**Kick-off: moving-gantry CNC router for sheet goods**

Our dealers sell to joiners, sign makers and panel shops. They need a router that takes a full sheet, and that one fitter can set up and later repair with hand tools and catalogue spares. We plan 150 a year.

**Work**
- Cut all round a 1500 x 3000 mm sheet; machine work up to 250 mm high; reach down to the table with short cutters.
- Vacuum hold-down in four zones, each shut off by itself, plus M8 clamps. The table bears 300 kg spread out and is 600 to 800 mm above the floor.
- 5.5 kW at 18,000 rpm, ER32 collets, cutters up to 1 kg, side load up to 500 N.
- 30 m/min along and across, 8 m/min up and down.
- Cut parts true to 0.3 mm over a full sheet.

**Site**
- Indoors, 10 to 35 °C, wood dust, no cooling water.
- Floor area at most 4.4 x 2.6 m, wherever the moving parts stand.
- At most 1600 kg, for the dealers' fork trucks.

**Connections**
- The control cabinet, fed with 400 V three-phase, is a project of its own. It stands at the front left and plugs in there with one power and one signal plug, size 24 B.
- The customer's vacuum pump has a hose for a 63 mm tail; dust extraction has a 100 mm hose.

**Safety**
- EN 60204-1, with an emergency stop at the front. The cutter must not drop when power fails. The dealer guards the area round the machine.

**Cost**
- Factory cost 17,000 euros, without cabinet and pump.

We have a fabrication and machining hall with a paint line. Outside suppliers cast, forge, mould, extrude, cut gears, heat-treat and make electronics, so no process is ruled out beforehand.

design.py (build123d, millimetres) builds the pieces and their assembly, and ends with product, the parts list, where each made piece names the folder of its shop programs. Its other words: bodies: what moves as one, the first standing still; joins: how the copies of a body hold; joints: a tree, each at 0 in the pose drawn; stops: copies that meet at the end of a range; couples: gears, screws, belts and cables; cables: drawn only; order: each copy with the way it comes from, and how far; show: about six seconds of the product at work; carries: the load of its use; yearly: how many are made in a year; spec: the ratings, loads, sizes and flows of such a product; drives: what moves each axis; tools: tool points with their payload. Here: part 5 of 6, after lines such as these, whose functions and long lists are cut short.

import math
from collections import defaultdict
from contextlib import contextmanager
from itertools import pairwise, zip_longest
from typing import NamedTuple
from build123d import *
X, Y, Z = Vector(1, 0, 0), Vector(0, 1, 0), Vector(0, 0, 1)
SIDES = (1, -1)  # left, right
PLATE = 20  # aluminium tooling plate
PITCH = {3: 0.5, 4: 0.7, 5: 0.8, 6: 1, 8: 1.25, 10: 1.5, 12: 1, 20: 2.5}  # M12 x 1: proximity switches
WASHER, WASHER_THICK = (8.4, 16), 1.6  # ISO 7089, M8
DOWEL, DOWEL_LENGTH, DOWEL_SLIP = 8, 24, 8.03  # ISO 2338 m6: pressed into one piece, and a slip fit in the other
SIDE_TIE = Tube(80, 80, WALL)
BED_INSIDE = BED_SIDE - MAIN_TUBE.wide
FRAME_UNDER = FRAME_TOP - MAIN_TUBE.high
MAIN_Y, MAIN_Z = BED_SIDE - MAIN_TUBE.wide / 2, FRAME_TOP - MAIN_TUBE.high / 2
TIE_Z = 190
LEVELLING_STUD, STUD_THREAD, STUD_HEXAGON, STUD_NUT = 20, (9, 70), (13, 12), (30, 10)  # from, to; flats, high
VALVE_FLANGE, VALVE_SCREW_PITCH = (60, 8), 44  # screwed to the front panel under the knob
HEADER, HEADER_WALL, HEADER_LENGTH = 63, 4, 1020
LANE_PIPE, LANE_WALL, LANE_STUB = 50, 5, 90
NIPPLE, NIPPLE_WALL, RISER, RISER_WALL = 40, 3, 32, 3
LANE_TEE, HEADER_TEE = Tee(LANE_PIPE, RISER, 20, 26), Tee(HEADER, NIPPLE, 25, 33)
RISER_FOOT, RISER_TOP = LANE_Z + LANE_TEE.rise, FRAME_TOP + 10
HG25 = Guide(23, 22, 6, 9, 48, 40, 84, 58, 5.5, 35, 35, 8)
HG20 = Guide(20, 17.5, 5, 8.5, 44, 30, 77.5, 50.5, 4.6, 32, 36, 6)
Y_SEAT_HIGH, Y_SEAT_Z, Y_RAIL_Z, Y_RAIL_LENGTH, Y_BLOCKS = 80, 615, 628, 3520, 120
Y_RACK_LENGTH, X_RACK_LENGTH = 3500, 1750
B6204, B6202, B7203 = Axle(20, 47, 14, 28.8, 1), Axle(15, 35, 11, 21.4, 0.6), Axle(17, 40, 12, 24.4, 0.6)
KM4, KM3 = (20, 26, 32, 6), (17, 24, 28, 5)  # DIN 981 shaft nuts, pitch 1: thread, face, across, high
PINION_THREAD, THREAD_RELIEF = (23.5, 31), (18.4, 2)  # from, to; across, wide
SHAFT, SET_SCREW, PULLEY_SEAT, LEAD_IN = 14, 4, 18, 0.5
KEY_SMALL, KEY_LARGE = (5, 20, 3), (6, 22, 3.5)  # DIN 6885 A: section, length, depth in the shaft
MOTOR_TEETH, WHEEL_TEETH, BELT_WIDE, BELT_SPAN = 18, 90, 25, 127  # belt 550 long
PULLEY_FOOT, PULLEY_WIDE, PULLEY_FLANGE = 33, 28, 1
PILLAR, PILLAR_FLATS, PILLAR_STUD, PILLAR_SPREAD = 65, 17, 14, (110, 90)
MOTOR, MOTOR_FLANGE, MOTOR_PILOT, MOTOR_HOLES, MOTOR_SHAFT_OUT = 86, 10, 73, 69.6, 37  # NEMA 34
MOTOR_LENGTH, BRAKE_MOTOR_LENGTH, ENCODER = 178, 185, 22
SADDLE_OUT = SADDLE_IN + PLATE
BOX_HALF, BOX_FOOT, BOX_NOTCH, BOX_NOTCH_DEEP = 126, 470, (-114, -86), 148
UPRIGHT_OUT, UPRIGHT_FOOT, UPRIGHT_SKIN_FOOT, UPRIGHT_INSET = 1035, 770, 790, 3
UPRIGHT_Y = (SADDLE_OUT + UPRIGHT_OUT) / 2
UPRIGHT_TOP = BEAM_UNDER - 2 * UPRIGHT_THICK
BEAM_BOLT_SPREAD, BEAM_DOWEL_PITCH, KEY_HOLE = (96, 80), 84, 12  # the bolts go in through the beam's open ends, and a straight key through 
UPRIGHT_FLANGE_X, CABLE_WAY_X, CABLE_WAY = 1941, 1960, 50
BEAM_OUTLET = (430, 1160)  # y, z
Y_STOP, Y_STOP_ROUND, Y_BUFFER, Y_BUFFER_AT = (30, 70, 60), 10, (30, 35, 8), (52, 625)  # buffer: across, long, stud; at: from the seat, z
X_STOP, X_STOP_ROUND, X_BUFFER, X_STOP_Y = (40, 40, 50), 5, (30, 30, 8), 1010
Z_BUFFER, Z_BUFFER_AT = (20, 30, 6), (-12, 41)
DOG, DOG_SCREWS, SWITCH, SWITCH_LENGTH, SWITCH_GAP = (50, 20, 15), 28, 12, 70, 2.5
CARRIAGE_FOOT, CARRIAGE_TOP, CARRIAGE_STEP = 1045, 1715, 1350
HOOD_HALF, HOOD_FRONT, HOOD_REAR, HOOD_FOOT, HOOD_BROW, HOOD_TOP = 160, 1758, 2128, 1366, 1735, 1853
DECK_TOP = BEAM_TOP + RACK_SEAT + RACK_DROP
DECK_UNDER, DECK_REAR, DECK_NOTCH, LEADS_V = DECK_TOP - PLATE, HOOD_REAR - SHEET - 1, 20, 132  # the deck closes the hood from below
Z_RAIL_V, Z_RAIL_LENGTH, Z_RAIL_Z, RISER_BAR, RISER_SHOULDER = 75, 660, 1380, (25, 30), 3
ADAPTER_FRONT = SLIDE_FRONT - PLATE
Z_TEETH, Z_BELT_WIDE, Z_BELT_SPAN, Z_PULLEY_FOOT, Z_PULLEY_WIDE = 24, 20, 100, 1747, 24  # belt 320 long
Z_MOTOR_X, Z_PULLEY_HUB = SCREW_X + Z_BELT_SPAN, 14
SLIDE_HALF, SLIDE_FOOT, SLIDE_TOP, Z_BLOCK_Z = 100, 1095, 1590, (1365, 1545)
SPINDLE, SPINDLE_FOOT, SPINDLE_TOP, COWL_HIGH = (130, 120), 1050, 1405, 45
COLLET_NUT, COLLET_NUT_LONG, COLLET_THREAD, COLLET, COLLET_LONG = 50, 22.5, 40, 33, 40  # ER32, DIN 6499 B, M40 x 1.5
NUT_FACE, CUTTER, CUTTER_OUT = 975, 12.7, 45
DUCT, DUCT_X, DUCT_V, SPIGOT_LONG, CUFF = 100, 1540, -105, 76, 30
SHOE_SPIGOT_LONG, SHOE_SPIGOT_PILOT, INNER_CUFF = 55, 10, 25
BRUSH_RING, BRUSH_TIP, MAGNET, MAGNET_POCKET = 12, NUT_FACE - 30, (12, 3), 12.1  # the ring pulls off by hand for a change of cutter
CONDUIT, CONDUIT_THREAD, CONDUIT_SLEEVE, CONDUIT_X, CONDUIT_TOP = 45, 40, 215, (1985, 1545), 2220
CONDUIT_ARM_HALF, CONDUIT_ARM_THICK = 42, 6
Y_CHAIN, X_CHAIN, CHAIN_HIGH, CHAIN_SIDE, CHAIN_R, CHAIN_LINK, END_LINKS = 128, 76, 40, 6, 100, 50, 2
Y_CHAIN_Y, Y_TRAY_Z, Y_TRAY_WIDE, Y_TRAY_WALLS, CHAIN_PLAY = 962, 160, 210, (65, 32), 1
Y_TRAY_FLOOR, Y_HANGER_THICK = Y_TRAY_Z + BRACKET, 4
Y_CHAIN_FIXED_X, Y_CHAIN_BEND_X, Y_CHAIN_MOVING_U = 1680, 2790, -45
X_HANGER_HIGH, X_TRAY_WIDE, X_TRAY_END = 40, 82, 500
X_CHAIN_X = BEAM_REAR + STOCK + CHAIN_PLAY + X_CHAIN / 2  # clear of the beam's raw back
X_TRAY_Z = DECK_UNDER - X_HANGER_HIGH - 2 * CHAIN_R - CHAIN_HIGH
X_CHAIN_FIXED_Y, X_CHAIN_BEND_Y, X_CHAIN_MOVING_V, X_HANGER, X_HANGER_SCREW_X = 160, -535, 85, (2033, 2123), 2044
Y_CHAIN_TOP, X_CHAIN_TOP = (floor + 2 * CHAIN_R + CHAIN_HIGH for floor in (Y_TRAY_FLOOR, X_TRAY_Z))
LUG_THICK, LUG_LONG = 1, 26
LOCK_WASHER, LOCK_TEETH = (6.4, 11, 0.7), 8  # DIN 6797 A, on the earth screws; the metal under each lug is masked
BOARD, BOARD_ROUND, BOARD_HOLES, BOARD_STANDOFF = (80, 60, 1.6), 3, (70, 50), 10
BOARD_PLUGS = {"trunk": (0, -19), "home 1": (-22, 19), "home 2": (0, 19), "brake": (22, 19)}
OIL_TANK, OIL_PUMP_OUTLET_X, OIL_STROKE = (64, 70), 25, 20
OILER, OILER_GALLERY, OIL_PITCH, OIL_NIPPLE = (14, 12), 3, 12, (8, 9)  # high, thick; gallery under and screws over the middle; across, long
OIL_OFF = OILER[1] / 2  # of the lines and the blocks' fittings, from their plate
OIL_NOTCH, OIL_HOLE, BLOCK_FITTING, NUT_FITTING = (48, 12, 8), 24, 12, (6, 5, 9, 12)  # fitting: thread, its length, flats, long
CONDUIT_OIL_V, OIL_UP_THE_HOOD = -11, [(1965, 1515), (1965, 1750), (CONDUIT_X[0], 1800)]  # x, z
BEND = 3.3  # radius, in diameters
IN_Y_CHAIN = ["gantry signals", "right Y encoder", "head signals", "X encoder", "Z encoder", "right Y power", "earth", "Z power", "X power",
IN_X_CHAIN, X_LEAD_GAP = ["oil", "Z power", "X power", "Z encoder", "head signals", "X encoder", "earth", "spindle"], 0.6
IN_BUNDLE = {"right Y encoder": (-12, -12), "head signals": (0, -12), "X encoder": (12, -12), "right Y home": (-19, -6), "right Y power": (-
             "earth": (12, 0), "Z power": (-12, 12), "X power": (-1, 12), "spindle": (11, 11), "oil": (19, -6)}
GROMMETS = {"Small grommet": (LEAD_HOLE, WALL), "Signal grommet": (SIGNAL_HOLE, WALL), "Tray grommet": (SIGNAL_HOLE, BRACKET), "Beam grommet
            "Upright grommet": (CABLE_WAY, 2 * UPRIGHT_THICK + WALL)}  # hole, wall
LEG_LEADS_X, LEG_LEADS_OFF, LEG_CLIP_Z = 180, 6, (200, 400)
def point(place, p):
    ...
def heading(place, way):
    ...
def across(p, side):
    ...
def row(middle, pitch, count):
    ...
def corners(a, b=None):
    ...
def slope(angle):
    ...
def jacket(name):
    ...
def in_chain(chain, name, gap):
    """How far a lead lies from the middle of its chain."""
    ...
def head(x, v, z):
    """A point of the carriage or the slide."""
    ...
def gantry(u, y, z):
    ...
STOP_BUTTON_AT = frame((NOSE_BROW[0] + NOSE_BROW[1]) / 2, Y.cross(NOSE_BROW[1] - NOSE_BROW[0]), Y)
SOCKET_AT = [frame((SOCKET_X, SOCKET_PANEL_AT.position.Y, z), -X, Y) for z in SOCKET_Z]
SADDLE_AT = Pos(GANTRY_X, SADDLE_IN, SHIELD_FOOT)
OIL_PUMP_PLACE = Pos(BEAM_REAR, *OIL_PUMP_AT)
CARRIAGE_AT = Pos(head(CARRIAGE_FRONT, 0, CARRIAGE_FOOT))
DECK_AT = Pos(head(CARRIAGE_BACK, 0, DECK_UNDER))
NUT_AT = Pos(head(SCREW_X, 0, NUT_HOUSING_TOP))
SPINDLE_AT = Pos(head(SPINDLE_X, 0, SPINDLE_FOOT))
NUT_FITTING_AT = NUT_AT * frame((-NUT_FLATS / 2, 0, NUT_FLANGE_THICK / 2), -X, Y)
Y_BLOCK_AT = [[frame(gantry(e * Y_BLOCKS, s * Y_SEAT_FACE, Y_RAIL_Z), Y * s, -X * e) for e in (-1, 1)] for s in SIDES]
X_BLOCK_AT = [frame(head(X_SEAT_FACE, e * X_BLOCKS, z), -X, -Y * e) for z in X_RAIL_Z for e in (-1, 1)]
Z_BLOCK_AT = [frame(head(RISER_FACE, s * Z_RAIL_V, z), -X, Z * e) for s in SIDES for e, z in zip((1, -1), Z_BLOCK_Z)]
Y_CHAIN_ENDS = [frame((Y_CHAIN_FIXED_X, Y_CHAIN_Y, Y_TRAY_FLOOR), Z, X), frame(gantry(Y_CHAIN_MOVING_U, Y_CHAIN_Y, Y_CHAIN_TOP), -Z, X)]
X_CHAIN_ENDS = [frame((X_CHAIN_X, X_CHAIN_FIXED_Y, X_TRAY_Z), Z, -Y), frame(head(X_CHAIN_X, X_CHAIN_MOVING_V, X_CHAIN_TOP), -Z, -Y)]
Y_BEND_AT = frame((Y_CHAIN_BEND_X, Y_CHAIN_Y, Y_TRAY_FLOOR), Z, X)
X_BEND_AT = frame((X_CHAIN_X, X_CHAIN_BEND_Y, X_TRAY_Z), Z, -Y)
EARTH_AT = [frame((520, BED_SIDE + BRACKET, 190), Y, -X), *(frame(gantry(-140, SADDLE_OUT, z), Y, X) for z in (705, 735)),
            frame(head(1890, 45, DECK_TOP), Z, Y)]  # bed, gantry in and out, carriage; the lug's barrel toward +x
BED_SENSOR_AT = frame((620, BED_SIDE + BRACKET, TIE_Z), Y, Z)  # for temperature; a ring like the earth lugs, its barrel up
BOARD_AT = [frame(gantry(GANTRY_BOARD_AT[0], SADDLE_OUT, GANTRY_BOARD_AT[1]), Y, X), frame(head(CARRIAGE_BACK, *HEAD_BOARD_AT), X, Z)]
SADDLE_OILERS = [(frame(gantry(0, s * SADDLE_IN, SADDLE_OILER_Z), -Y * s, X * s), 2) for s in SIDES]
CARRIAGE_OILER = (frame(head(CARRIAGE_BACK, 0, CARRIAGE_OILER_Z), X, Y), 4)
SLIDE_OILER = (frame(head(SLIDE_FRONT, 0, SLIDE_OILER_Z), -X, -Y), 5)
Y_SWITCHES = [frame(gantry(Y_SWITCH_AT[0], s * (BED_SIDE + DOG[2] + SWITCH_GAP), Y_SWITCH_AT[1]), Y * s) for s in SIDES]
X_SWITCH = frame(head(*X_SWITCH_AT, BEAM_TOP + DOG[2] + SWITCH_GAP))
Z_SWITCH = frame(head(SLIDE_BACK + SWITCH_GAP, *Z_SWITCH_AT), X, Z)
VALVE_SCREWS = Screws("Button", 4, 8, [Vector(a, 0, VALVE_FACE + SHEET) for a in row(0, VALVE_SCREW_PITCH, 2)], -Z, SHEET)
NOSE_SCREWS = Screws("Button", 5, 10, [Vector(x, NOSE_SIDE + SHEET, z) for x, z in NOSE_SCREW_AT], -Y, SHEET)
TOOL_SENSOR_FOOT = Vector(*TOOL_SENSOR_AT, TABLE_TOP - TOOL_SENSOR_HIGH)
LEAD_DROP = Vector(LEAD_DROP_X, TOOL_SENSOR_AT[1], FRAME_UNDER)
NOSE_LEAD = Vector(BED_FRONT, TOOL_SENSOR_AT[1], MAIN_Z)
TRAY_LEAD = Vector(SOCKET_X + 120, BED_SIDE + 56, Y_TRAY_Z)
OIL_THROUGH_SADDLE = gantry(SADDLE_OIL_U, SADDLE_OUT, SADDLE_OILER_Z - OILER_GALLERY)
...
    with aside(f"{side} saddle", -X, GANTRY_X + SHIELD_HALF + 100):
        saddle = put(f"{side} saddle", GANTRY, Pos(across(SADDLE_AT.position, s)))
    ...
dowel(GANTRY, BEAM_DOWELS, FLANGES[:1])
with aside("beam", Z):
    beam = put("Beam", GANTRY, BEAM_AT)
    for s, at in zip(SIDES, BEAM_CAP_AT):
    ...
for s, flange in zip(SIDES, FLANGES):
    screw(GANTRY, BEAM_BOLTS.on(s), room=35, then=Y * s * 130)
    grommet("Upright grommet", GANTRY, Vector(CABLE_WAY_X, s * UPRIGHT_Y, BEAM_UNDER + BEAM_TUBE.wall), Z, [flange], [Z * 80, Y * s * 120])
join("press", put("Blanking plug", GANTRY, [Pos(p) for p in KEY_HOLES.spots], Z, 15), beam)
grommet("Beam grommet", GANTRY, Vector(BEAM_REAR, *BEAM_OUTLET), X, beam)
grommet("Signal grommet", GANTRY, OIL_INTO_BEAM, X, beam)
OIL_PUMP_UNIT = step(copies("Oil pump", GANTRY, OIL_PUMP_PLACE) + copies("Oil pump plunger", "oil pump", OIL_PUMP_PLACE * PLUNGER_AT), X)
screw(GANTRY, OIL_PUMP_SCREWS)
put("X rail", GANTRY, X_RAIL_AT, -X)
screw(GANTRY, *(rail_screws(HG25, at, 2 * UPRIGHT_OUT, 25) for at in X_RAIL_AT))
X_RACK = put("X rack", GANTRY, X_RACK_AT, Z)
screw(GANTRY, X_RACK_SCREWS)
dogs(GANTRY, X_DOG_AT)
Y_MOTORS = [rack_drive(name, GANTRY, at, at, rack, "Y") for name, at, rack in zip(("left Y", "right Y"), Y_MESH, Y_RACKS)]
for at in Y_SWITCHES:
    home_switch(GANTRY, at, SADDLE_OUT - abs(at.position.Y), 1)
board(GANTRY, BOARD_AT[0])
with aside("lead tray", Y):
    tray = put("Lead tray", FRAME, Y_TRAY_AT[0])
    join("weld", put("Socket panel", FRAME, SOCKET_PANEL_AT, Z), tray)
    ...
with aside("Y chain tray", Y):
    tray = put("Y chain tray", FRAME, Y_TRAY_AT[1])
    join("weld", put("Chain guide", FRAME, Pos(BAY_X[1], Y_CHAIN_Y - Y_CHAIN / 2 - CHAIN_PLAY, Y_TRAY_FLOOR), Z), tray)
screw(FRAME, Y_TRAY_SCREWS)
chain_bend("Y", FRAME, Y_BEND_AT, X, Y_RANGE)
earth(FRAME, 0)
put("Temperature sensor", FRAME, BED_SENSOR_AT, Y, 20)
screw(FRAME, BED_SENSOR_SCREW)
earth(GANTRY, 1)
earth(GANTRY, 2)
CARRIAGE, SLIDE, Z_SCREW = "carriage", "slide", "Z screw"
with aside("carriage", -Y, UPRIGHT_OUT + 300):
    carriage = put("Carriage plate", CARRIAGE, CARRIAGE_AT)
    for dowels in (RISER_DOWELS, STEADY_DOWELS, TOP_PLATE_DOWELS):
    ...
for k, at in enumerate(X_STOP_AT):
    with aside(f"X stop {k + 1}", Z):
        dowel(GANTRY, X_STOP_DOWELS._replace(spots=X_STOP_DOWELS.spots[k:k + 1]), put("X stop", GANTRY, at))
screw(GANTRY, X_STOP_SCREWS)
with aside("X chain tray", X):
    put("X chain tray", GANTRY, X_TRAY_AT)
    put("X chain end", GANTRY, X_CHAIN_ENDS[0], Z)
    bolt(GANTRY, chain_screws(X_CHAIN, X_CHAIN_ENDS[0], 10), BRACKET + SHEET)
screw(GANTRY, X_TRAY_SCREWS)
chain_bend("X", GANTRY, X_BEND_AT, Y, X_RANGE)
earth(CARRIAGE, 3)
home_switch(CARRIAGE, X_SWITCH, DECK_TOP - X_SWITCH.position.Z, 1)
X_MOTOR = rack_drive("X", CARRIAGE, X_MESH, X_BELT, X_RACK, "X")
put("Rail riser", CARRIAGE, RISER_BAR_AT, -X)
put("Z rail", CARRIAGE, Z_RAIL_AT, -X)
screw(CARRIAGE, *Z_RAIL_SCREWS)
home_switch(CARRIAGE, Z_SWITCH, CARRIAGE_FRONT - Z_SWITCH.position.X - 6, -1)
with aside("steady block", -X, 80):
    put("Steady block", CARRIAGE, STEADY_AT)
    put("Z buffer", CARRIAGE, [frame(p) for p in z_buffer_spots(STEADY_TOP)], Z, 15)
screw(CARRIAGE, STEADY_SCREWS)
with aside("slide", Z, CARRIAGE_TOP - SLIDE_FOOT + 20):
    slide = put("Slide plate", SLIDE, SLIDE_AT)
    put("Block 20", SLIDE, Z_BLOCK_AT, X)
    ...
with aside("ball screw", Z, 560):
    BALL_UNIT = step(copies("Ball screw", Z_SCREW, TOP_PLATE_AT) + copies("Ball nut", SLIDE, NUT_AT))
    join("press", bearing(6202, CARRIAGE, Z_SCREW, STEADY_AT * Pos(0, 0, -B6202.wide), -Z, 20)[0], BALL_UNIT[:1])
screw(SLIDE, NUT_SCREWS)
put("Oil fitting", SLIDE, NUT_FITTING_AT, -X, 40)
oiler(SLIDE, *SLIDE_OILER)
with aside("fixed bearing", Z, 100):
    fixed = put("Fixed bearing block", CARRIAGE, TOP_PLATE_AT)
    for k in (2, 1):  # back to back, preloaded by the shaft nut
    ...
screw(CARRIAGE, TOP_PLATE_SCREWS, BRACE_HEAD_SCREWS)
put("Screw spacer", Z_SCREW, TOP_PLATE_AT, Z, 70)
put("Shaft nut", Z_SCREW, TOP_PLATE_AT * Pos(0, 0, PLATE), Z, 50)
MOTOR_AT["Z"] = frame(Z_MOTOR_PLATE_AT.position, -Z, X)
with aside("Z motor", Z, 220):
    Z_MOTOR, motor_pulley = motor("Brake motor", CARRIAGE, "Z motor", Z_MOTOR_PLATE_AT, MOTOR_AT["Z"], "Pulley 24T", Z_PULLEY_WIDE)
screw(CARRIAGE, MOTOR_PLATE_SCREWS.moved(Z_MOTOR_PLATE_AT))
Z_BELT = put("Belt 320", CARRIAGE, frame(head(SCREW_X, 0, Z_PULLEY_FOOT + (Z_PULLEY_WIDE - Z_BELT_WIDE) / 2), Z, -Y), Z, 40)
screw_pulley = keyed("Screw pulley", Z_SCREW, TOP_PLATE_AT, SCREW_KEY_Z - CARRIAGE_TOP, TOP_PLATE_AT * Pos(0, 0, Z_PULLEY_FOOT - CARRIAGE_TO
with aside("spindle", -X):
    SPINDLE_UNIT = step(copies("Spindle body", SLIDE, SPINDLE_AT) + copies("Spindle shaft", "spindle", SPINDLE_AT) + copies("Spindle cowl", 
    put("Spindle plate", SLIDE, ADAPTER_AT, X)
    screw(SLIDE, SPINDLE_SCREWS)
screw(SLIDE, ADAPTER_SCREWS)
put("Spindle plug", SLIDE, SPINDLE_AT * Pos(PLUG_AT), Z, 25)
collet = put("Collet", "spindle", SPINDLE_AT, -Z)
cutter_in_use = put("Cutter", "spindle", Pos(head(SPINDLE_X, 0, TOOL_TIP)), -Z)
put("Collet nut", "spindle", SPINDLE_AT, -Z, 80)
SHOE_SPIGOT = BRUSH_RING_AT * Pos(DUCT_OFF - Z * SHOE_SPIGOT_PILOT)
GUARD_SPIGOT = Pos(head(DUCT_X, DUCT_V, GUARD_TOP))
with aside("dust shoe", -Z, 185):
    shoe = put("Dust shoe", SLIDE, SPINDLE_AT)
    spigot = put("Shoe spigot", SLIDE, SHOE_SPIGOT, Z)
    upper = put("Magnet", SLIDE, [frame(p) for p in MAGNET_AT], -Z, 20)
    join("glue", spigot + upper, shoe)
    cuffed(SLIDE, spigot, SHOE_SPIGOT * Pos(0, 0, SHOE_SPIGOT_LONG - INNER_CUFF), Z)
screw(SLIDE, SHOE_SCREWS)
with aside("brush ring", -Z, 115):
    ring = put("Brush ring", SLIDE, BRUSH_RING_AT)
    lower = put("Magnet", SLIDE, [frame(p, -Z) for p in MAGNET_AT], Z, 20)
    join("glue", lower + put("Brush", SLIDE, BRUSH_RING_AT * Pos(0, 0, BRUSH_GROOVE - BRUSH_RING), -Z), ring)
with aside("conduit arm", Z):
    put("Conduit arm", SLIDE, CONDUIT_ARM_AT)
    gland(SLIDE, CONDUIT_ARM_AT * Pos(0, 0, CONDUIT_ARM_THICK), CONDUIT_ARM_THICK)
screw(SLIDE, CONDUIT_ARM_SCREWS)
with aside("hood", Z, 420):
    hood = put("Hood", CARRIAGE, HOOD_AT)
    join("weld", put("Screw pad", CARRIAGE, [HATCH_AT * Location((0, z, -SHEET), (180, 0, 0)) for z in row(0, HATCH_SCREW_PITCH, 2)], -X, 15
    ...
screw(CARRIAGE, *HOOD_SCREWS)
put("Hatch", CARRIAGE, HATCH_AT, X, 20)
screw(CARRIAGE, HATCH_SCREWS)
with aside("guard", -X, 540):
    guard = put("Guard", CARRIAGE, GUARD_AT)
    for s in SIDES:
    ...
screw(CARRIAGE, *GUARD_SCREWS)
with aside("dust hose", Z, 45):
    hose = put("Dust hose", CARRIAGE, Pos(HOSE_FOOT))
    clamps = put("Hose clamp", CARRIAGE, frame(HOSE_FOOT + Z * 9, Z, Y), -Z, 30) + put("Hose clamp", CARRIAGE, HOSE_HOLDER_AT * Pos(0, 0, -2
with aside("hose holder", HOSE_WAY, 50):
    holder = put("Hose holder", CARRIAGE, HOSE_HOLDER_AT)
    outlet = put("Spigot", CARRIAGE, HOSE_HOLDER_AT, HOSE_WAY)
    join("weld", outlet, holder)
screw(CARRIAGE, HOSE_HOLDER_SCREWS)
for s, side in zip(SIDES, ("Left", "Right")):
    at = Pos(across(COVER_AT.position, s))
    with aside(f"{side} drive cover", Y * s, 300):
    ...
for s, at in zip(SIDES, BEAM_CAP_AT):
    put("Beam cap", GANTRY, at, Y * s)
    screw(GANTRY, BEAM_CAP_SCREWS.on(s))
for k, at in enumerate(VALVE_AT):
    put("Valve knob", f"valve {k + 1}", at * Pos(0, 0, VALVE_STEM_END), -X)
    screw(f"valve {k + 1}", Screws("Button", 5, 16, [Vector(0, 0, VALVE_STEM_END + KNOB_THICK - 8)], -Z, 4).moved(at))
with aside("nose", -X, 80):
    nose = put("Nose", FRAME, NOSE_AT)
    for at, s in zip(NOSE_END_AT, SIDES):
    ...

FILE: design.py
screw(FRAME, *(NOSE_SCREWS.on(s) for s in SIDES))


# ---------------------------------------------------------------- Pieces

DARK, WHITE, BRIGHT = "#38383b paint", "#ececec paint", "aluminium"
S235, DC01, ALUMINIUM = "mild steel S235", "steel DC01", "aluminium 6061-T6"
MADE = {
    (S235, DARK): ["Left side beam", "Right side beam", "Front beam", "Rear beam", "Cross member", "Side beam cap", "Leg", "Foot plate", "Left tie", "Right tie", "Cross tie",
                   "Foot nut", "Y rail seat", "Panel tab", "Nose lug", "Y chain hanger"],
    (DC01, DARK): ["Side panel", "Front panel", "Rear panel", "Lead tray", "Y chain tray", "Chain guide", "Socket panel", "X chain tray"],
    (S235, WHITE): ["Left upright plate", "Right upright plate", "Upright skin", "Front rib", "Rear rib", "Upright flange", "Beam pad", "Beam", "Beam cap",
                    "X rail seat", "X rack seat", "Spigot", "Screw pad", "Conduit arm"],
    (DC01, WHITE): ["Left cover wall", "Right cover wall", "Left cover face", "Right cover face", "Left pulley box", "Right pulley box", "Pulley box end",
                    "Hood", "Hood side", "Hatch", "Guard", "Guard side", "Hose holder"],
    (DC01, "#cfd0d2 paint"): ["Nose", "Nose end"],
    (S235, "zinc steel"): ["Motor plate", "Home dog", "Clamp strip"],
    ("stainless steel 430", "stainless steel"): ["Side trim", "Front trim"],
    ("phenolic laminate", "#47474a plastic"): ["Table tile", "Front border", "Rear border"],
    ("aluminium 6063-T6", BRIGHT): ["T-slot strip", "Edge strip", "Shoe spigot"],
    (ALUMINIUM, BRIGHT): ["Y stop", "Bearing housing", "Bearing cap", "Carriage plate", "Drive deck", "Brace", "Top plate", "Rail riser", "Fixed bearing block", "Steady block",
                          "X chain hanger", "Slide plate", "Nut housing", "Spindle plate", "Dust shoe"],
    (ALUMINIUM, "#26262a anodised aluminium"): ["Left saddle", "Right saddle", "Striker", "X stop"],
    ("alloy steel 42CrMo4", "blackened steel"): ["Pinion shaft"],  # from quenched and tempered bar
    ("steel C45", "blackened steel"): ["Bearing spacer", "Screw spacer"],
    ("PVC", "grey plastic"): ["Header", "Header stub", "Lane pipe", "Lane stub", "Nipple", "Brush ring"],
    ("PVC", "clear"): ["Front skirt", "Side skirt"],  # soft curtain PVC, which bends over work and clamps
    ("PC", "#14601c plastic"): ["Window pane"],
    ("FR4", "green"): ["Junction board"],
}
PIECES = {name: {"folder": name.lower().replace(" ", "_").replace("-", "_"), "material": material, "finish": finish} for (material, finish), names in MADE.items() for name in names}


def thread(male, d, start, way, length, pitch=None):
    return {"male": male, "d": d, "pitch": pitch or PITCH[d], "from": Vector(start), "to": Vector(start) + way * length}


def bought(name, finish, material, grams, *threads):
    return {"bought": name, "finish": finish, "material": material, "grams": grams, **({"threads": list(threads)} if threads else {})}


def switch_thread(at, switch):
    """The fine thread for a home switch in the plate that stands at at."""
    return thread(False, SWITCH, point(at.inverse(), switch.spots[0]), switch.way, PLATE)


def pulley_thread(z):
    return thread(False, SET_SCREW, (SHAFT / 2, 0, z), X, 4.5)


def shaft_nut(name, size):
    return bought(f"shaft nut {name}, M{size[0]} x 1, self-locking", "steel", "steel", size[0] - 2, thread(False, size[0], (0, 0, 0), Z, size[3], 1))


def buffer(size):
    return bought(f"polyurethane buffer {size[0]} x {size[1]}, 90 Shore A, stud M{size[2]}", "black rubber", "rubber",
                  round(size[0] ** 2 * size[1] / 800), thread(True, size[2], (0, 0, 0), -Z, 1.5 * size[2]))


def linear_block(guide, size, grams):
    return bought(f"linear guide block HGH{size}CA", "steel", "steel", grams, *(thread(False, guide.screw, p, -Z, guide.thread) for p in block_threads(guide)))


SERVO = "three-phase hybrid servo motor NEMA 34, 12 N m holding, 3.5 N m at 1500 rpm, for a 230 V driver, 6 A, 1000-line encoder"
BRAKE_SERVO = "three-phase hybrid servo motor NEMA 34, 8.5 N m holding, 3.8 N m at 800 rpm, for a 230 V driver, 6 A, 1000-line encoder, power-off brake 24 V 4 N m"
SPINDLE_NAME = "air-cooled spindle motor 5.5 kW, 380 V 11 A, 18000 rpm, ER32, with thermal protector"
BALL_SCREW_NAME, VALVE_NAME = "ball screw SFU2510 C7 with nut, ends machined", "PVC angle ball valve d 40 with panel flange"
THRUST_BEARING = "angular-contact ball bearing 7203 B, 17 x 40 x 12, sealed, for pairing"
INNER_HOSE = "polyurethane stretch hose 100, 110 to 550 long"
LARGE_PULLEY = "timing pulley HTD 5M, 90 teeth, with taper-lock clamp bush 1210, bore 18"
FOOT_NAME, OIL_PUMP_NAME = "swivel levelling foot 120, stud M20 with hexagon end", "hand oil pump with return spring, 0.18 l, three outlets for tube 4"
STOP_NAME = "emergency stop button 22 mm, latching, 2 NC, 24 V"
for name, at, hole in (("Left saddle", SADDLE_AT, Y_SWITCH_HOLES[0]), ("Right saddle", Pos(across(SADDLE_AT.position, -1)), Y_SWITCH_HOLES[1]),
                       ("Drive deck", DECK_AT, X_SWITCH_HOLE), ("Carriage plate", CARRIAGE_AT, Z_SWITCH_HOLE)):
    PIECES[name]["threads"] = [switch_thread(at, hole)]
PIECES["Pinion shaft"]["threads"] = [thread(True, KM4[0], (0, 0, PINION_THREAD[1]), -Z, PINION_THREAD[1] - PINION_THREAD[0], 1)]
PIECES |= {name: {"bought": f"{SCREW_STANDARD[kind]} M{m}x{length}", **({"finish": "zinc steel"} if kind in ("Button", "Countersunk") else {})}
           for name, (kind, m, length) in SCREW_SIZES.items()}
PIECES |= {f"{ring} ring {size}": {"bought": f"BEARING {size}"} for ring in ("Inner", "Outer") for size in (6202, 6204)}
PIECES |= {
    "Inner ring 7203": bought(THRUST_BEARING, "steel", "steel", 23),
    "Outer ring 7203": bought(THRUST_BEARING, "steel", "steel", 42),
    "Nut M4": {"bought": "ISO4032 M4"},
    "Switch nut": {"bought": "ISO4035 M12x1"},
    "Washer M8": {"bought": "ISO7089 M8"},
    "Dowel": {"bought": f"ISO2338 {DOWEL}x{DOWEL_LENGTH}"},
    "Key 5x20": bought("parallel key DIN 6885 A 5 x 5 x 20", "steel", "steel", 4),
    "Key 6x22": bought("parallel key DIN 6885 A 6 x 6 x 22", "steel", "steel", 6),
    "Levelling foot": bought(FOOT_NAME, "zinc steel", "steel", 700),
    "Levelling stud": bought(FOOT_NAME, "zinc steel", "steel", 160, thread(True, LEVELLING_STUD, (0, 0, STUD_THREAD[0]), Z, STUD_THREAD[1] - STUD_THREAD[0])),
    "Foot lock nut": {"bought": f"ISO4035 M{LEVELLING_STUD}"},
    "Magnet": {"bought": f"MAGNET {MAGNET[0]}x{MAGNET[1]}"},
    "Oil pump": bought(OIL_PUMP_NAME, "grey paint", "aluminium", 600),
    "Oil pump plunger": bought(OIL_PUMP_NAME, "steel", "steel", 60),
    **{f"Oil distributor {ways}": bought(f"metering oil distributor, {ways} outlets for tube 4", "brass", "brass", 20 * (ways + 2)) for ways in (2, 4, 5)},
    "Oil fitting": bought("push-in oil fitting M6 for tube 4", "brass", "brass", 5, thread(True, NUT_FITTING[0], (0, 0, 0), -Z, NUT_FITTING[1])),
    "Y rail": bought(f"linear guide rail HGR25 x {Y_RAIL_LENGTH}", "steel", "steel", 11300),
    "X rail": bought(f"linear guide rail HGR25 x {2 * UPRIGHT_OUT}", "steel", "steel", 6640),
    "Z rail": bought(f"linear guide rail HGR20 x {Z_RAIL_LENGTH}", "steel", "steel", 1460),
    "Block 25": linear_block(HG25, 25, 510),
    "Block 20": linear_block(HG20, 20, 300),
    "Y rack": bought(f"helical rack, module 1.5, 17 x 17 x {Y_RACK_LENGTH}, hardened", "steel", "steel", 7000),
    "X rack": bought(f"helical rack, module 1.5, 17 x 17 x {X_RACK_LENGTH}, hardened", "steel", "steel", 3500),
    "Pulley 90T": bought(LARGE_PULLEY, "aluminium", "aluminium", 920),
    "Taper bush": bought(LARGE_PULLEY, "blackened steel", "steel", 280),
    "Pulley 18T": bought("timing pulley HTD 5M, 18 teeth, bore 14", "blackened steel", "steel", 80, pulley_thread(PULLEY_WIDE / 2)),
    "Pulley 24T": bought("timing pulley HTD 5M, 24 teeth, bore 14", "aluminium", "aluminium", 55, pulley_thread(Z_PULLEY_WIDE / 2)),
    "Screw pulley": bought("timing pulley HTD 5M, 24 teeth, bore 14, with hub", "aluminium", "aluminium", 70, pulley_thread(Z_PULLEY_WIDE + Z_PULLEY_HUB / 2)),
    "Belt 550": bought("timing belt HTD 550-5M-25", "black rubber", "rubber", 52),
    "Belt 320": bought("timing belt HTD 320-5M-20", "black rubber", "rubber", 24),
    "Pillar": bought("hexagon spacer M8 x 65, male and female", "zinc steel", "steel", 125, thread(True, 8, (0, 0, 0), -Z, PILLAR_STUD), thread(False, 8, (0, 0, PILLAR), -Z, 17)),
    "Standoff": bought("hexagon spacer M3 x 10, male and female", "brass", "brass", 2, thread(True, 3, (0, 0, 0), -Z, 6), thread(False, 3, (0, 0, BOARD_STANDOFF), -Z, 7)),
    "Servo motor": bought(SERVO, "black paint", "steel", 5300),
    "Servo motor shaft": bought(SERVO, "steel", "steel", 165),
    "Brake motor": bought(BRAKE_SERVO, "black paint", "steel", 5000),
    "Brake motor shaft": bought(BRAKE_SERVO, "steel", "steel", 165),
    "Ball screw": bought(BALL_SCREW_NAME, "steel", "steel", 1840, thread(True, B7203.bore, (0, 0, SCREW_THREAD[1] - CARRIAGE_TOP), -Z, SCREW_THREAD[1] - SCREW_THREAD[0], 1)),
    "Ball nut": bought(BALL_SCREW_NAME, "steel", "steel", 600, thread(False, NUT_FITTING[0], point(NUT_AT.inverse(), NUT_FITTING_AT.position), X, NUT_FITTING[1] + 2)),
    "Shaft nut": shaft_nut("KM3", KM3),
    "Pinion shaft nut": shaft_nut("KM4", KM4),
    "Spindle body": bought(SPINDLE_NAME, "aluminium", "aluminium", 12500, *(thread(False, SPINDLE_SCREWS.m, p, -X, 18) for p in spindle_threads())),
    "Spindle shaft": bought(SPINDLE_NAME, "steel", "steel", 5000, thread(True, COLLET_THREAD, (0, 0, SHAFT_FACE), Z, 16, 1.5)),
    "Spindle cowl": bought(SPINDLE_NAME, "black plastic", "plastic", 600, thread(False, 24, PLUG_AT, -Z, 12, 1.5)),
    "Spindle plug": bought("round plug M24, keyed, 4 + 2 poles, 500 V 25 A", "nickel", "zinc", 110, thread(True, 24, (0, 0, 0), -Z, 10, 1.5)),
    "Collet": bought("spring collet clamp ER32 DIN 6499 B, 12.7", "steel", "steel", 150),
    "Collet nut": bought("collet nut ER32 UM, M40 x 1.5", "blackened steel", "steel", 150, thread(False, COLLET_THREAD, (0, 0, NUT_FACE + COLLET_NUT_LONG - SPINDLE_FOOT), -Z, 14.5, 1.5)),
    "Cutter": bought("carbide-tipped router cutter 12.7, two flutes", "steel", "steel", 70),
    "Y buffer": buffer(Y_BUFFER),
    "X buffer": buffer(X_BUFFER),
    "Z buffer": buffer(Z_BUFFER),
    "Home switch": bought("inductive proximity switch M12, 4 mm, PNP NC, 24 V", "nickel", "brass", 45, thread(True, SWITCH, (0, 0, 0), Z, SWITCH_LENGTH - 6)),
    "Tool sensor": bought("tool length sensor pad 40, 24 V", "brass", "brass", 120),
    "Stop button body": bought(STOP_NAME, "yellow plastic", "plastic", 30, thread(True, 22, (0, 0, 0), -Z, 30, 1)),
    "Stop button": bought(STOP_NAME, "red plastic", "plastic", 15),
    "Stop button nut": bought("panel nut M22 x 1", "black plastic", "plastic", 3, thread(False, 22, (0, 0, 0), Z, 5, 1)),
    "Valve body": bought(VALVE_NAME, "grey plastic", "PVC", 300, *(thread(False, VALVE_SCREWS.m, p, -Z, VALVE_FLANGE[1]) for p in VALVE_SCREWS.tapped().spots)),
    "Valve ball": bought(VALVE_NAME, "grey plastic", "PVC", 70, thread(False, 5, (0, 0, VALVE_STEM_END + 12), -Z, 14)),
    "Valve knob": bought("pointer knob 76, square bore 9", "#8e8e90 plastic", "ABS", 90),
    "Inner suction hose": bought("flexible PVC suction hose 40 x 32 x 370", "grey plastic", "PVC", 200),
    "Outer suction hose": bought("flexible PVC suction hose 40 x 32 x 460", "grey plastic", "PVC", 250),
    "Riser": bought("flexible PVC suction hose 32 x 26 x 114", "grey plastic", "PVC", 40),
    "Lane tee": bought("PVC reducing tee d 50 x 32", "grey plastic", "PVC", 130),
    "Header tee": bought("PVC reducing tee d 63 x 40", "grey plastic", "PVC", 210),
    "Lane cap": bought("PVC end cap d 50", "grey plastic", "PVC", 35),
    "Header cap": bought("PVC end cap d 63", "grey plastic", "PVC", 50),
    "Pump elbow": bought("PVC elbow d 63 with hose tail", "grey plastic", "PVC", 240),
    "Lane clip": bought("pipe clip d 50", "black plastic", "PP", 20),
    "Header clip": bought("pipe clip d 63", "black plastic", "PP", 25),
    "Port plug": bought("vacuum port plug 32", "#8a8a8a rubber", "rubber", 16),
    "Blanking plug": bought(f"flush blanking plug {KEY_HOLE}", "#ececec rubber", "rubber", 0.6),
    "Power socket": bought("heavy-duty bulkhead socket, size 24 B, keyed, closed back with cord grips, 24 poles and earth, 500 V 16 A", "grey paint", "aluminium", 380),
    "Signal socket": bought("heavy-duty bulkhead socket, size 24 B, keyed, closed back with cord grips, 64 poles, 24 V", "grey paint", "aluminium", 380),
    **{name: bought(f"rubber grommet for a hole of {hole}, wall {wall:g}", "black rubber", "rubber", round(hole * (wall + 7) / 130)) for name, (hole, wall) in GROMMETS.items()},
    "Deck grommet": bought("split cable entry grommet and cord grip, 8 leads", "black rubber", "rubber", 35),
    "Lead clip": bought("self-adhesive cable clip 28 x 28", "black plastic", "PA6", 3),
    "Lead grommet": bought("split cable entry grommet and cord grip, 12 leads", "black rubber", "rubber", 25),
    "Toothed lock washer": bought("toothed lock washer DIN 6797 A 6.4", "zinc steel", "steel", 0.3),
    "Earth lug": bought("earth ring terminal M6, 6 mm2", "tin", "copper", 4),
    "Temperature sensor": bought("temperature sensor Pt1000 in a ring terminal M6", "tin", "copper", 4),
    "Y chain end": bought("drag chain 34 x 116, R 100", "black plastic", "PA6", 130),
    "Y chain bend": bought("drag chain 34 x 116, R 100", "black plastic", "PA6", 360),
    "X chain end": bought("drag chain 34 x 64, R 100", "black plastic", "PA6", 110),
    "X chain bend": bought("drag chain 34 x 64, R 100", "black plastic", "PA6", 300),
    "Conduit gland": bought("conduit gland M40 with cord grip and corrugated bend guard", "white plastic", "PA6", 200, thread(True, CONDUIT_THREAD, (0, 0, 0), -Z, 14, 1.5)),
    "Gland nut": bought("gland lock nut M40 x 1.5", "white plastic", "PA6", 8, thread(False, CONDUIT_THREAD, (0, 0, 0), Z, 6, 1.5)),
    "Dust hose": bought("polyurethane spiral hose 100", "#dcdcdc plastic", "TPU", 260),
    "Hose cuff": bought(INNER_HOSE, "#dcdcdc plastic", "TPU", 15),
    "Hose clamp": bought("worm-drive hose clip 90-110", "stainless steel", "stainless steel", 35),
    "Brush": bought("strip brush 85, bendable back", "#2a2a2a plastic", "PA6", 130),
}


# ---------------------------------------------------------------- Leads


def laid(body, name, *spots):
    """Straights from spot to spot, with a bend at each."""
    spots = [Vector(p) for p in spots]
    ways = [(b - a).normalized() for a, b in pairwise(spots)]
    through = [[body, spots[0], ways[0]]]
    for spot, (a, b) in zip(spots[1:], pairwise(ways)):
        setback = max(BEND * jacket(name)[0] * slope(a.get_angle(b) / 2), 6)
        through += [[body, spot - a * setback, a], [body, spot + b * setback, b]]
    return through + [[body, spots[-1], ways[-1]]]


def round_the_bend(body, place, beside):
    ways = [X.rotate(Axis.Y, -angle) for angle in range(0, 181, 45)]
    return [[body, point(place, Vector(0, beside, CHAIN_HIGH / 2 + CHAIN_R) + Y.cross(way) * CHAIN_R), heading(place, way)] for way in ways]


def lead(name, through):
    CABLES.append({"d": jacket(name)[0], "finish": jacket(name)[1], "through": through})


def motor_plug(name, out=0):
    motor_name, kind = name.rsplit(" ", 1)
    length = BRAKE_MOTOR_LENGTH if motor_name == "Z" else MOTOR_LENGTH
    return point(MOTOR_AT[motor_name], (MOTOR_LEADS[kind == "encoder"], -MOTOR_PLUG - out, length - ENCODER / 2))

def board_plug(k, plug, out=0):
    return point(BOARD_AT[k], (*BOARD_PLUGS[plug], BOARD_STANDOFF + BOARD[2] + 7 + out))


def switch_tail(place, out=0):
    return point(place, (0, 0, SWITCH_LENGTH + out))


def lug(k, out=0):
    return point(EARTH_AT[k], (LUG_LONG + out, 0, LOCK_WASHER[2] + 4))


def oil_port(place, ways, end):
    return point(place, (end * ((ways + 2) * OIL_PITCH / 2 + OIL_NIPPLE[1]), -OILER_GALLERY, OIL_OFF))


def oil_outlets(place, ways):
    return [point(place, (x, -OILER[0] / 2 - OIL_NIPPLE[1], OIL_OFF)) for x in row(0, OIL_PITCH, ways)]


def block_fitting(guide, place):
    return point(place, (guide.long / 2 + BLOCK_FITTING, 0, guide.high - OIL_OFF))


def oil_line(body, outlet, fitting):
    """Down from a distributor, and level into a fitting."""
    lead("oil", laid(body, "oil", outlet, (outlet.X, outlet.Y, fitting.Z), fitting))


def to_the_gantry(name, *spots):
    """From its socket through the Y chain and up into the left drive cover."""
    power = name.split()[-1] in ("power", "spindle", "earth")
    beside = in_chain(IN_Y_CHAIN, name, 2)
    y, low, high = Y_CHAIN_Y + beside, Y_TRAY_FLOOR + CHAIN_HIGH / 2, Y_CHAIN_TOP - CHAIN_HIGH / 2
    pin = point(SOCKET_AT[not power], (0.75 * beside + 8, 0, -SOCKET_DEEP))
    tray = laid(FRAME, name, pin, pin + X * 130, (pin.X + 450, y, low), (Y_CHAIN_FIXED_X + CHAIN_LINK * (END_LINKS + 1), y, low))
    rise = gantry(sum(BOX_NOTCH) / 2, y, high)
    up = [p(rise) if callable(p) else p for p in spots]
    return tray + round_the_bend("Y chain bend", Y_BEND_AT, beside) + laid(GANTRY, name, gantry(Y_CHAIN_MOVING_U + CHAIN_LINK * (END_LINKS + 1), y, high), rise, *up)


def risen(z):
    return lambda p: Vector(p.X, p.Y, z)


def turned_in(z):
    """Up to z, and out of the row of leads."""
    return risen(z), lambda p: Vector(p.X, p.Y - 62, z)


def into_the_beam(name):
    a, b = IN_BUNDLE[name]
    return [Vector(CABLE_WAY_X + a, UPRIGHT_Y + b, z) for z in (UPRIGHT_TOP - 45, BEAM_OUTLET[1] + b)]


def into_the_x_chain(name):
    a, b = IN_BUNDLE[name]
    x, low = X_CHAIN_X + in_chain(IN_X_CHAIN, name, X_LEAD_GAP), X_TRAY_Z + CHAIN_HIGH / 2
    outlet = [Vector(x + a, BEAM_OUTLET[0] + a, BEAM_OUTLET[1] + b) for x in (CABLE_WAY_X, X_CHAIN_X + 5)]
    return [*into_the_beam(name), *outlet, outlet[1] - Y * 70, (x, X_CHAIN_FIXED_Y + 40, low), (x, X_CHAIN_FIXED_Y - CHAIN_LINK * (END_LINKS + 1), low)]


def to_the_head(name, *spots):
    """Round the X chain and up into the hood."""
    beside = in_chain(IN_X_CHAIN, name, X_LEAD_GAP)
    start, rise = (head(X_CHAIN_X + beside, v, X_CHAIN_TOP - CHAIN_HIGH / 2) for v in (X_CHAIN_MOVING_V - CHAIN_LINK * (END_LINKS + 1), LEADS_V))
    return round_the_bend("X chain bend", X_BEND_AT, beside) + laid(CARRIAGE, name, start, rise, *(p(rise) if callable(p) else p for p in spots))


def to_the_right_upright(name):
    return [*into_the_beam(name), *(p - Y * 2 * UPRIGHT_Y for p in reversed(into_the_beam(name)))]


# Supply, all from the cabinet, which holds the isolator and a breaker or fuse for each rail, through the two sockets:
#   power socket:  spindle inverter, 3 x 380 V, 11 A, 300 Hz; four hybrid servo drivers on 230 V (325 V link), 6 A a phase; protective earth
#   signal socket: 5 V, 0.1 A from each driver to its encoder; 24 V DC, 1 A for switches and brake
# left Y, right Y, X and Z motor: drivers Y1, Y2, X and Z, each by a "power" lead (4 x 1.5, screened: three phases and earth) and an "encoder" lead (3 x 2 x 0.25)
# spindle and its shaft fan: the inverter, by "spindle" (4 x 2.5, screened, one core its earth, and a pair for the thermal protector)
# left and right Y home and limit switch: inputs 1 and 2, by "gantry signals" (6 x 0.34) and the gantry's junction board
# X home and limit switch, Z home switch: inputs 3 and 4; Z brake: the 24 V brake output, 0.5 A; by "head signals" (6 x 0.34) and the head's junction board
# tool sensor: input 5, by its own lead
# bed's temperature sensor: an analogue input for Pt1000, by its own lead (2 x 0.25)
# stop button: both contacts go by its own lead (4 x 0.5) to the safety relay, which drops the brake, stops the inverter and cuts the drivers 0.3 s later
# bed, gantry and carriage: an earth screw for each end of "earth" (6 mm2)
CABLES = []
for kind in ("power", "encoder"):
    name = f"left Y {kind}"
    under = motor_plug(name, 45)
    lead(name, to_the_gantry(name, risen(under.Z), under, motor_plug(name)))
    name = f"right Y {kind}"
    under, behind = motor_plug(name, 45), 92 if kind == "power" else 105
    down = [gantry(behind, -UPRIGHT_Y - 25, z) for z in (UPRIGHT_FOOT + 60, under.Z)]
    lead(name, to_the_gantry(name, risen(UPRIGHT_FOOT), *to_the_right_upright(name), *down, under, motor_plug(name)))
    for name, out in ((f"X {kind}", 50 if kind == "encoder" else 100), (f"Z {kind}", 30 if kind == "encoder" else 45)):
        beside = motor_plug(name, out)
        rise = turned_in(beside.Z) if kind == "encoder" else [risen(beside.Z)]
        lead(name, to_the_gantry(name, risen(UPRIGHT_FOOT), *into_the_x_chain(name)) + to_the_head(name, *rise, beside, motor_plug(name)))

ARM_TOP = SLIDE_TOP + CONDUIT_ARM_THICK + CONDUIT_SLEEVE
ARCH = [[CARRIAGE, head(CONDUIT_X[0], 0, HOOD_TOP + CONDUIT_SLEEVE), Z], [CARRIAGE, head(CONDUIT_X[0] - 135, 0, CONDUIT_TOP), -X],
        [SLIDE, head(CONDUIT_X[1], 0, ARM_TOP), -Z]]
plug_top = point(SPINDLE_AT, PLUG_AT + Z * 55)
lead("spindle", to_the_gantry("spindle", risen(UPRIGHT_FOOT), *into_the_x_chain("spindle"))
     + to_the_head("spindle", risen(1680), head(CONDUIT_X[0], 0, HOOD_TOP - 60), ARCH[0][1]) + ARCH[1:]
     + [[SLIDE, head(CONDUIT_X[1], 0, SLIDE_TOP - 20), -Z], [SLIDE, plug_top, -Z]])
CABLES.append({"d": CONDUIT, "finish": "white plastic", "through": ARCH})

trunk = board_plug(0, "trunk", 60)
over = UPRIGHT_FOOT - 10
lead("gantry signals", to_the_gantry("gantry signals", risen(over), gantry(75, SADDLE_OUT + 14, over), gantry(100, trunk.Y, over), trunk, board_plug(0, "trunk")))
lead("left Y home", laid(GANTRY, "home", switch_tail(Y_SWITCHES[0]), switch_tail(Y_SWITCHES[0], 110), gantry(0, UPRIGHT_OUT - 15, 600), board_plug(0, "home 1", 105),
                         board_plug(0, "home 1")))
lead("right Y home", laid(GANTRY, "home", board_plug(0, "home 2"), board_plug(0, "home 2", 45), gantry(120, UPRIGHT_Y, UPRIGHT_FOOT + 60), *to_the_right_upright("right Y home"),
                          gantry(-140, -UPRIGHT_Y, UPRIGHT_FOOT), switch_tail(Y_SWITCHES[1], 50), switch_tail(Y_SWITCHES[1])))
trunk = board_plug(1, "trunk", 45)
lead("head signals", to_the_gantry("head signals", risen(UPRIGHT_FOOT), *into_the_x_chain("head signals"))
     + to_the_head("head signals", *turned_in(trunk.Z), trunk + X * 10, board_plug(1, "trunk")))
lead("X home", laid(CARRIAGE, "home", switch_tail(X_SWITCH), switch_tail(X_SWITCH, 20), board_plug(1, "home 1", 25), board_plug(1, "home 1")))
lead("Z home", laid(CARRIAGE, "home", switch_tail(Z_SWITCH), switch_tail(Z_SWITCH, 55), board_plug(1, "home 2", 34), board_plug(1, "home 2")))
brake = point(MOTOR_AT["Z"], (0, -MOTOR / 2, BRAKE_MOTOR_LENGTH - 2 * ENCODER))
lead("Z brake", laid(CARRIAGE, "brake", brake, brake + Y * 25, board_plug(1, "brake", 25), board_plug(1, "brake")))

lead("earth", laid(FRAME, "earth", lug(0), lug(0, 50), point(SOCKET_AT[0], (-48, 0, -SOCKET_DEEP - 25)), point(SOCKET_AT[0], (-48, 0, -SOCKET_DEEP))))
barrel, pin = point(BED_SENSOR_AT, (LUG_LONG, 0, 4)), point(SOCKET_AT[1], (-48, -6, -SOCKET_DEEP))
lead("bed sensor", laid(FRAME, "bed sensor", barrel, (barrel.X, barrel.Y, pin.Z), pin + X * 30, pin))
lead("earth", to_the_gantry("earth", risen(lug(1).Z - 60), lug(1, 25), lug(1)))
lead("earth", laid(GANTRY, "earth", lug(2), lug(2, 30), gantry(-60, UPRIGHT_Y - 15, UPRIGHT_FOOT + 20), *into_the_x_chain("earth"))
     + to_the_head("earth", *turned_in(DECK_TOP + 75), lug(3, 25) + Z * 70, lug(3, 25), lug(3)))

for name, beside, start in (("sensor", -5, [TOOL_SENSOR_FOOT - Z * 8, TOOL_SENSOR_FOOT - Z * 40, LEAD_DROP + Z * 110]),
                           ("stop button", 5, [point(STOP_BUTTON_AT, (0, 0, -42)), point(STOP_BUTTON_AT, (0, 0, -64.5)), NOSE_LEAD - X * 51, Vector(LEAD_DROP.X - 5, LEAD_DROP.Y, MAIN_Z)])):
    drop, under, rise = LEAD_DROP - X * max(beside, 0), TIE_Z - SIDE_TIE.high / 2 - 30 + beside, TRAY_LEAD + Y * beside
    leg = Vector(LEG_LEADS_X + beside, BED_INSIDE - LEG_LEADS_OFF)
    pin = point(SOCKET_AT[1], (rise.Y - SOCKET_AT[1].position.Y + 6, 8, -SOCKET_DEEP))
    lead(name, laid(FRAME, name, *start, (drop.X, drop.Y, FRAME_UNDER - 35 - beside), leg + Z * (LEG_CLIP_Z[1] + 40 - beside), leg + Z * under, leg + (80, 0, under),
                    (rise.X, rise.Y, under), (rise.X, rise.Y, pin.Z), (pin.X + 30, pin.Y, pin.Z), pin))

# Oil lines, nylon 4: from the pump through the beam to each saddle, and through the X chain to the carriage and on through the conduit to the slide
PUMP_OUTLETS = [point(OIL_PUMP_PLACE, (OIL_PUMP_OUTLET_X, y, -OIL_NIPPLE[1])) for y in row(0, OIL_PITCH, 3)]
for s, outlet, (place, ways), blocks in zip(SIDES, PUMP_OUTLETS[::-1], SADDLE_OILERS, Y_BLOCK_AT):
    under, over = (p + Y * (s - 1) * UPRIGHT_Y for p in into_the_beam("oil"))
    hole, port = across(OIL_THROUGH_SADDLE + Y * 45, s), oil_port(place, ways, s)
    lead("oil", laid(GANTRY, "oil", outlet, risen(over.Z)(outlet), (over.X, outlet.Y, over.Z), over, under, risen(UPRIGHT_SKIN_FOOT)(hole), hole, (hole.X, port.Y, port.Z), port))
    for outlet, at in zip(oil_outlets(place, ways)[::s], blocks):
        oil_line(GANTRY, outlet, block_fitting(HG25, at))
for k, at in zip((1, 2, 0, 3), X_BLOCK_AT):
    oil_line(CARRIAGE, oil_outlets(*CARRIAGE_OILER)[k], block_fitting(HG25, at))
outlets = oil_outlets(*SLIDE_OILER)
oil_line(SLIDE, outlets[2], point(NUT_FITTING_AT, Z * NUT_FITTING[3]))
for k, at in zip((1, 0, 3, 4), Z_BLOCK_AT):
    fitting = block_fitting(HG20, at)
    z = sum(Z_BLOCK_Z) / 2 - 5 * heading(at, X).Z
    lead("oil", laid(SLIDE, "oil", outlets[k], risen(z)(outlets[k]), (outlets[k].X, fitting.Y, z), risen(z)(fitting), fitting))
x, low, port = X_CHAIN_X + in_chain(IN_X_CHAIN, "oil", X_LEAD_GAP), X_TRAY_Z + CHAIN_HIGH / 2, oil_port(*CARRIAGE_OILER, 1)
lead("oil", laid(GANTRY, "oil", PUMP_OUTLETS[0], risen(low)(PUMP_OUTLETS[0]), (x, X_TRAY_END + 60, low), (x, X_CHAIN_FIXED_Y - CHAIN_LINK * (END_LINKS + 1), low))
     + to_the_head("oil", risen(port.Z), head(port.X, LEADS_V, port.Z), port))
port, inlet, beside = oil_port(*CARRIAGE_OILER, -1), oil_port(*SLIDE_OILER, 1), Y * CONDUIT_OIL_V
arch, clear, low = [[body, p + beside, way] for body, p, way in ARCH], port.Z + 70, inlet.Z - 30
lead("oil", laid(CARRIAGE, "oil", port, port - Y * 25, risen(clear)(port - Y * 25), *(head(x, CONDUIT_OIL_V, z) for x, z in OIL_UP_THE_HOOD), arch[0][1]) + arch[1:2]
     + laid(SLIDE, "oil", arch[2][1], risen(low)(arch[2][1]), head(ADAPTER_FRONT - 8, CONDUIT_OIL_V, low), risen(low)(inlet - Y * 25), inlet - Y * 25, inlet))

for axis, wide, ends, bend, bodies in (("Y", Y_CHAIN, Y_CHAIN_ENDS, Y_BEND_AT, (FRAME, GANTRY)), ("X", X_CHAIN, X_CHAIN_ENDS, X_BEND_AT, (GANTRY, CARRIAGE))):
    for end, body, links in zip(ends, bodies, (END_LINKS, 0)):
        way = heading(end, X)
        for beside, up in corners(wide - CHAIN_SIDE, CHAIN_HIGH - 2 * CHAIN_SIDE):
            start = point(end, (CHAIN_LINK * (END_LINKS + 1) + 5, beside, CHAIN_HIGH / 2 + up))
            long = (bend.position - start).dot(way) - (links + 0.5) * CHAIN_LINK - 5
            CABLES.append({"d": CHAIN_SIDE, "finish": "black plastic", "through": [[body, start, way], [f"{axis} chain bend", start + way * long, way]]})
CABLES.append({"d": DUCT, "finish": "#dcdcdc plastic", "through": [[SLIDE, point(SHOE_SPIGOT, Z * SHOE_SPIGOT_LONG), Z], [CARRIAGE, point(GUARD_SPIGOT, -Z * SPIGOT_LONG / 2), Z]]})

if __name__ == "__main__":
    def placed(name, piece):
        return [place * piece for place in PLACES[name]]

    assembly = Compound(children=[
        *placed("Foot plate", make_foot_plate()),  # Foot plate
        *placed("Foot nut", make_foot_nut()),  # Foot nut
        *placed("Leg", make_leg()),  # Leg
        *placed("Left tie", make_left_tie()),  # Left tie
        *placed("Right tie", make_right_tie()),  # Right tie
        *placed("Cross tie", make_cross_tie()),  # Cross tie
        *placed("Left side beam", make_left_side_beam()),  # Left side beam
        *placed("Right side beam", make_right_side_beam()),  # Right side beam
        *placed("Side beam cap", make_side_beam_cap()),  # Side beam cap
        *placed("Front beam", make_front_beam()),  # Front beam
        *placed("Rear beam", make_rear_beam()),  # Rear beam
        *placed("Cross member", make_cross_member()),  # Cross member
        *placed("Y rail seat", make_y_rail_seat()),  # Y rail seat
        *placed("Nose lug", make_nose_lug()),  # Nose lug
        *placed("Panel tab", make_panel_tab()),  # Panel tab
        *placed("Levelling foot", make_levelling_foot()),  # Levelling foot
        *placed("Levelling stud", make_levelling_stud()),  # Levelling stud
        *placed("Foot lock nut", make_nut(LEVELLING_STUD, *STUD_NUT)),  # Foot lock nut
        *placed("Small grommet", make_grommet(*GROMMETS["Small grommet"])),  # Small grommet
        *placed("Signal grommet", make_grommet(*GROMMETS["Signal grommet"])),  # Signal grommet
        *placed("Lead clip", make_lead_clip()),  # Lead clip
        *placed("Y rail", make_rail(HG25, Y_RAIL_LENGTH)),  # Y rail
        *placed("Y rack", make_rack(Y_RACK_LENGTH)),  # Y rack
        *placed("Home dog", make_home_dog()),  # Home dog
        *placed("Lane stub", make_lane_stub()),  # Lane stub
        *placed("Lane tee", make_tee(LANE_TEE)),  # Lane tee
        *placed("Lane pipe", make_lane_pipe()),  # Lane pipe
        *placed("Lane clip", make_pipe_clip(LANE_PIPE)),  # Lane clip
        *placed("Lane cap", make_pipe_cap(LANE_PIPE)),  # Lane cap
        *placed("Riser", length_of_pipe(RISER, RISER_WALL, RISER_TOP - RISER_FOOT)),  # Riser
        *placed("Outer suction hose", make_suction_hose(0)),  # Outer suction hose
        *placed("Inner suction hose", make_suction_hose(1)),  # Inner suction hose
        *placed("Header stub", make_header_stub()),  # Header stub
        *placed("Header tee", make_tee(HEADER_TEE)),  # Header tee
        *placed("Header", make_header()),  # Header
        *placed("Header clip", make_pipe_clip(HEADER)),  # Header clip
        *placed("Header cap", make_pipe_cap(HEADER)),  # Header cap
        *placed("Pump elbow", make_pump_elbow()),  # Pump elbow
        *placed("Nipple", make_nipple()),  # Nipple
        *placed("Valve body", make_valve_body()),  # Valve body
        *placed("Valve ball", make_valve_ball()),  # Valve ball
        *placed("T-slot strip", make_t_slot_strip()),  # T-slot strip
        *placed("Table tile", make_table_tile()),  # Table tile
        *placed("Front border", make_front_border()),  # Front border
        *placed("Rear border", make_rear_border()),  # Rear border
        *placed("Edge strip", make_edge_strip()),  # Edge strip
        *placed("Port plug", make_port_plug()),  # Port plug
        *placed("Tool sensor", make_tool_sensor()),  # Tool sensor
        *placed("Side panel", make_side_panel()),  # Side panel
        *placed("Side trim", make_side_trim()),  # Side trim
        *placed("Front panel", make_front_panel()),  # Front panel
        *placed("Front trim", make_front_trim()),  # Front trim
        *placed("Rear panel", make_rear_panel()),  # Rear panel
        *placed("Left saddle", make_left_saddle()),  # Left saddle
        *placed("Block 25", make_block(HG25)),  # Block 25
        *placed("Y chain hanger", make_y_chain_hanger()),  # Y chain hanger
        *placed("Y chain end", make_chain_end(Y_CHAIN)),  # Y chain end
        *placed("Y stop", make_y_stop()),  # Y stop

        *placed("Y buffer", make_buffer(Y_BUFFER)),  # Y buffer
        *placed("Left upright plate", make_left_upright_plate()),  # Left upright plate
        *placed("Upright flange", make_upright_flange()),  # Upright flange
        *placed("Front rib", make_front_rib()),  # Front rib
        *placed("Rear rib", make_rear_rib()),  # Rear rib
        *placed("Upright skin", make_upright_skin()),  # Upright skin
        *placed("Dowel", make_dowel()),  # Dowel
        *placed("Right saddle", make_right_saddle()),  # Right saddle
        *placed("Right upright plate", make_right_upright_plate()),  # Right upright plate
        *placed("Beam", make_beam()),  # Beam
        *placed("Beam cap", make_beam_cap()),  # Beam cap
        *placed("Beam pad", make_beam_pad()),  # Beam pad
        *placed("X rail seat", make_x_rail_seat()),  # X rail seat
        *placed("X rack seat", make_x_rack_seat()),  # X rack seat
        *placed("Oil pump", make_oil_pump()),  # Oil pump
        *placed("Oil pump plunger", make_oil_pump_plunger()),  # Oil pump plunger
        *placed("Oil distributor 2", make_oil_distributor(2)),  # Oil distributor 2
        *placed("Oil distributor 4", make_oil_distributor(4)),  # Oil distributor 4
        *placed("Oil distributor 5", make_oil_distributor(5)),  # Oil distributor 5
        *placed("Oil fitting", make_oil_fitting()),  # Oil fitting
        *placed("Upright grommet", make_grommet(*GROMMETS["Upright grommet"])),  # Upright grommet
        *placed("Blanking plug", make_blanking_plug()),  # Blanking plug
        *placed("Beam grommet", make_grommet(*GROMMETS["Beam grommet"])),  # Beam grommet
        *placed("X rail", make_rail(HG25, 2 * UPRIGHT_OUT)),  # X rail
        *placed("X rack", make_rack(X_RACK_LENGTH)),  # X rack
        *placed("Pinion shaft", make_pinion_shaft()),  # Pinion shaft
        *placed("Inner ring 6204", make_inner_ring(B6204)),  # Inner ring 6204
        *placed("Outer ring 6204", make_outer_ring(B6204)),  # Outer ring 6204
        *placed("Pinion shaft nut", make_shaft_nut(KM4)),  # Pinion shaft nut
        *placed("Bearing spacer", make_bearing_spacer()),  # Bearing spacer
        *placed("Bearing housing", make_bearing_housing()),  # Bearing housing
        *placed("Bearing cap", make_bearing_cap()),  # Bearing cap
        *placed("Washer M8", make_ring(*WASHER, WASHER_THICK)),  # Washer M8
        *placed("Key 6x22", make_key(KEY_LARGE)),  # Key 6x22
        *placed("Pulley 90T", make_large_pulley()),  # Pulley 90T
        *placed("Taper bush", make_taper_bush()),  # Taper bush
        *placed("Pillar", make_pillar(8, PILLAR_FLATS, PILLAR, PILLAR_STUD)),  # Pillar
        *placed("Belt 550", make_belt(WHEEL_TEETH, MOTOR_TEETH, BELT_SPAN, BELT_WIDE)),  # Belt 550
        *placed("Motor plate", make_motor_plate()),  # Motor plate
        *placed("Servo motor", make_motor(MOTOR_LENGTH)),  # Servo motor
        *placed("Servo motor shaft", make_motor_shaft()),  # Servo motor shaft
        *placed("Key 5x20", make_key(KEY_SMALL)),  # Key 5x20
        *placed("Pulley 18T", make_pulley(MOTOR_TEETH, PULLEY_WIDE)),  # Pulley 18T
        *placed("Home switch", make_switch()),  # Home switch
        *placed("Switch nut", make_nut(SWITCH, 18, 6)),  # Switch nut
        *placed("Standoff", make_pillar(3, 5.5, BOARD_STANDOFF, 6)),  # Standoff
        *placed("Junction board", make_junction_board()),  # Junction board
        *placed("Lead tray", make_lead_tray()),  # Lead tray
        *placed("Socket panel", make_socket_panel()),  # Socket panel
        *placed("Tray grommet", make_grommet(*GROMMETS["Tray grommet"])),  # Tray grommet
        *placed("Power socket", make_socket()),  # Power socket
        *placed("Signal socket", make_socket()),  # Signal socket
        *placed("Nut M4", make_nut(4, 7, 3.2)),  # Nut M4
        *placed("Y chain tray", make_y_chain_tray()),  # Y chain tray
        *placed("Chain guide", make_chain_guide()),  # Chain guide
        *placed("Y chain bend", make_chain_bend(Y_CHAIN)),  # Y chain bend
        *placed("Earth lug", make_earth_lug()),  # Earth lug
        *placed("Toothed lock washer", make_toothed_lock_washer()),  # Toothed lock washer
        *placed("Temperature sensor", make_earth_lug()),  # Temperature sensor
        *placed("Carriage plate", make_carriage_plate()),  # Carriage plate
        *placed("Drive deck", make_drive_deck()),  # Drive deck
        *placed("Deck grommet", make_deck_grommet()),  # Deck grommet
        *placed("Brace", make_brace()),  # Brace
        *placed("Striker", make_striker()),  # Striker
        *placed("X buffer", make_buffer(X_BUFFER)),  # X buffer
        *placed("X chain hanger", make_x_chain_hanger()),  # X chain hanger
        *placed("X chain end", make_chain_end(X_CHAIN)),  # X chain end
        *placed("X stop", make_x_stop()),  # X stop
        *placed("X chain tray", make_x_chain_tray()),  # X chain tray
        *placed("X chain bend", make_chain_bend(X_CHAIN)),  # X chain bend
        *placed("Rail riser", make_rail_riser()),  # Rail riser
        *placed("Z rail", make_rail(HG20, Z_RAIL_LENGTH)),  # Z rail
        *placed("Steady block", make_steady_block()),  # Steady block
        *placed("Inner ring 6202", make_inner_ring(B6202)),  # Inner ring 6202
        *placed("Outer ring 6202", make_outer_ring(B6202)),  # Outer ring 6202
        *placed("Z buffer", make_buffer(Z_BUFFER)),  # Z buffer
        *placed("Slide plate", make_slide_plate()),  # Slide plate
        *placed("Block 20", make_block(HG20)),  # Block 20
        *placed("Nut housing", make_nut_housing()),  # Nut housing
        *placed("Ball screw", make_ball_screw()),  # Ball screw
        *placed("Ball nut", make_ball_nut()),  # Ball nut
        *placed("Fixed bearing block", make_fixed_bearing_block()),  # Fixed bearing block
        *placed("Inner ring 7203", make_inner_ring(B7203)),  # Inner ring 7203
        *placed("Outer ring 7203", make_outer_ring(B7203)),  # Outer ring 7203
        *placed("Top plate", make_top_plate()),  # Top plate
        *placed("Screw spacer", make_screw_spacer()),  # Screw spacer
        *placed("Shaft nut", make_shaft_nut(KM3)),  # Shaft nut
        *placed("Brake motor", make_motor(BRAKE_MOTOR_LENGTH)),  # Brake motor
        *placed("Brake motor shaft", make_motor_shaft()),  # Brake motor shaft
        *placed("Pulley 24T", make_pulley(Z_TEETH, Z_PULLEY_WIDE)),  # Pulley 24T
        *placed("Belt 320", make_belt(Z_TEETH, Z_TEETH, Z_BELT_SPAN, Z_BELT_WIDE)),  # Belt 320
        *placed("Screw pulley", make_pulley(Z_TEETH, Z_PULLEY_WIDE, Z_PULLEY_HUB)),  # Screw pulley
        *placed("Spindle body", make_spindle_body()),  # Spindle body
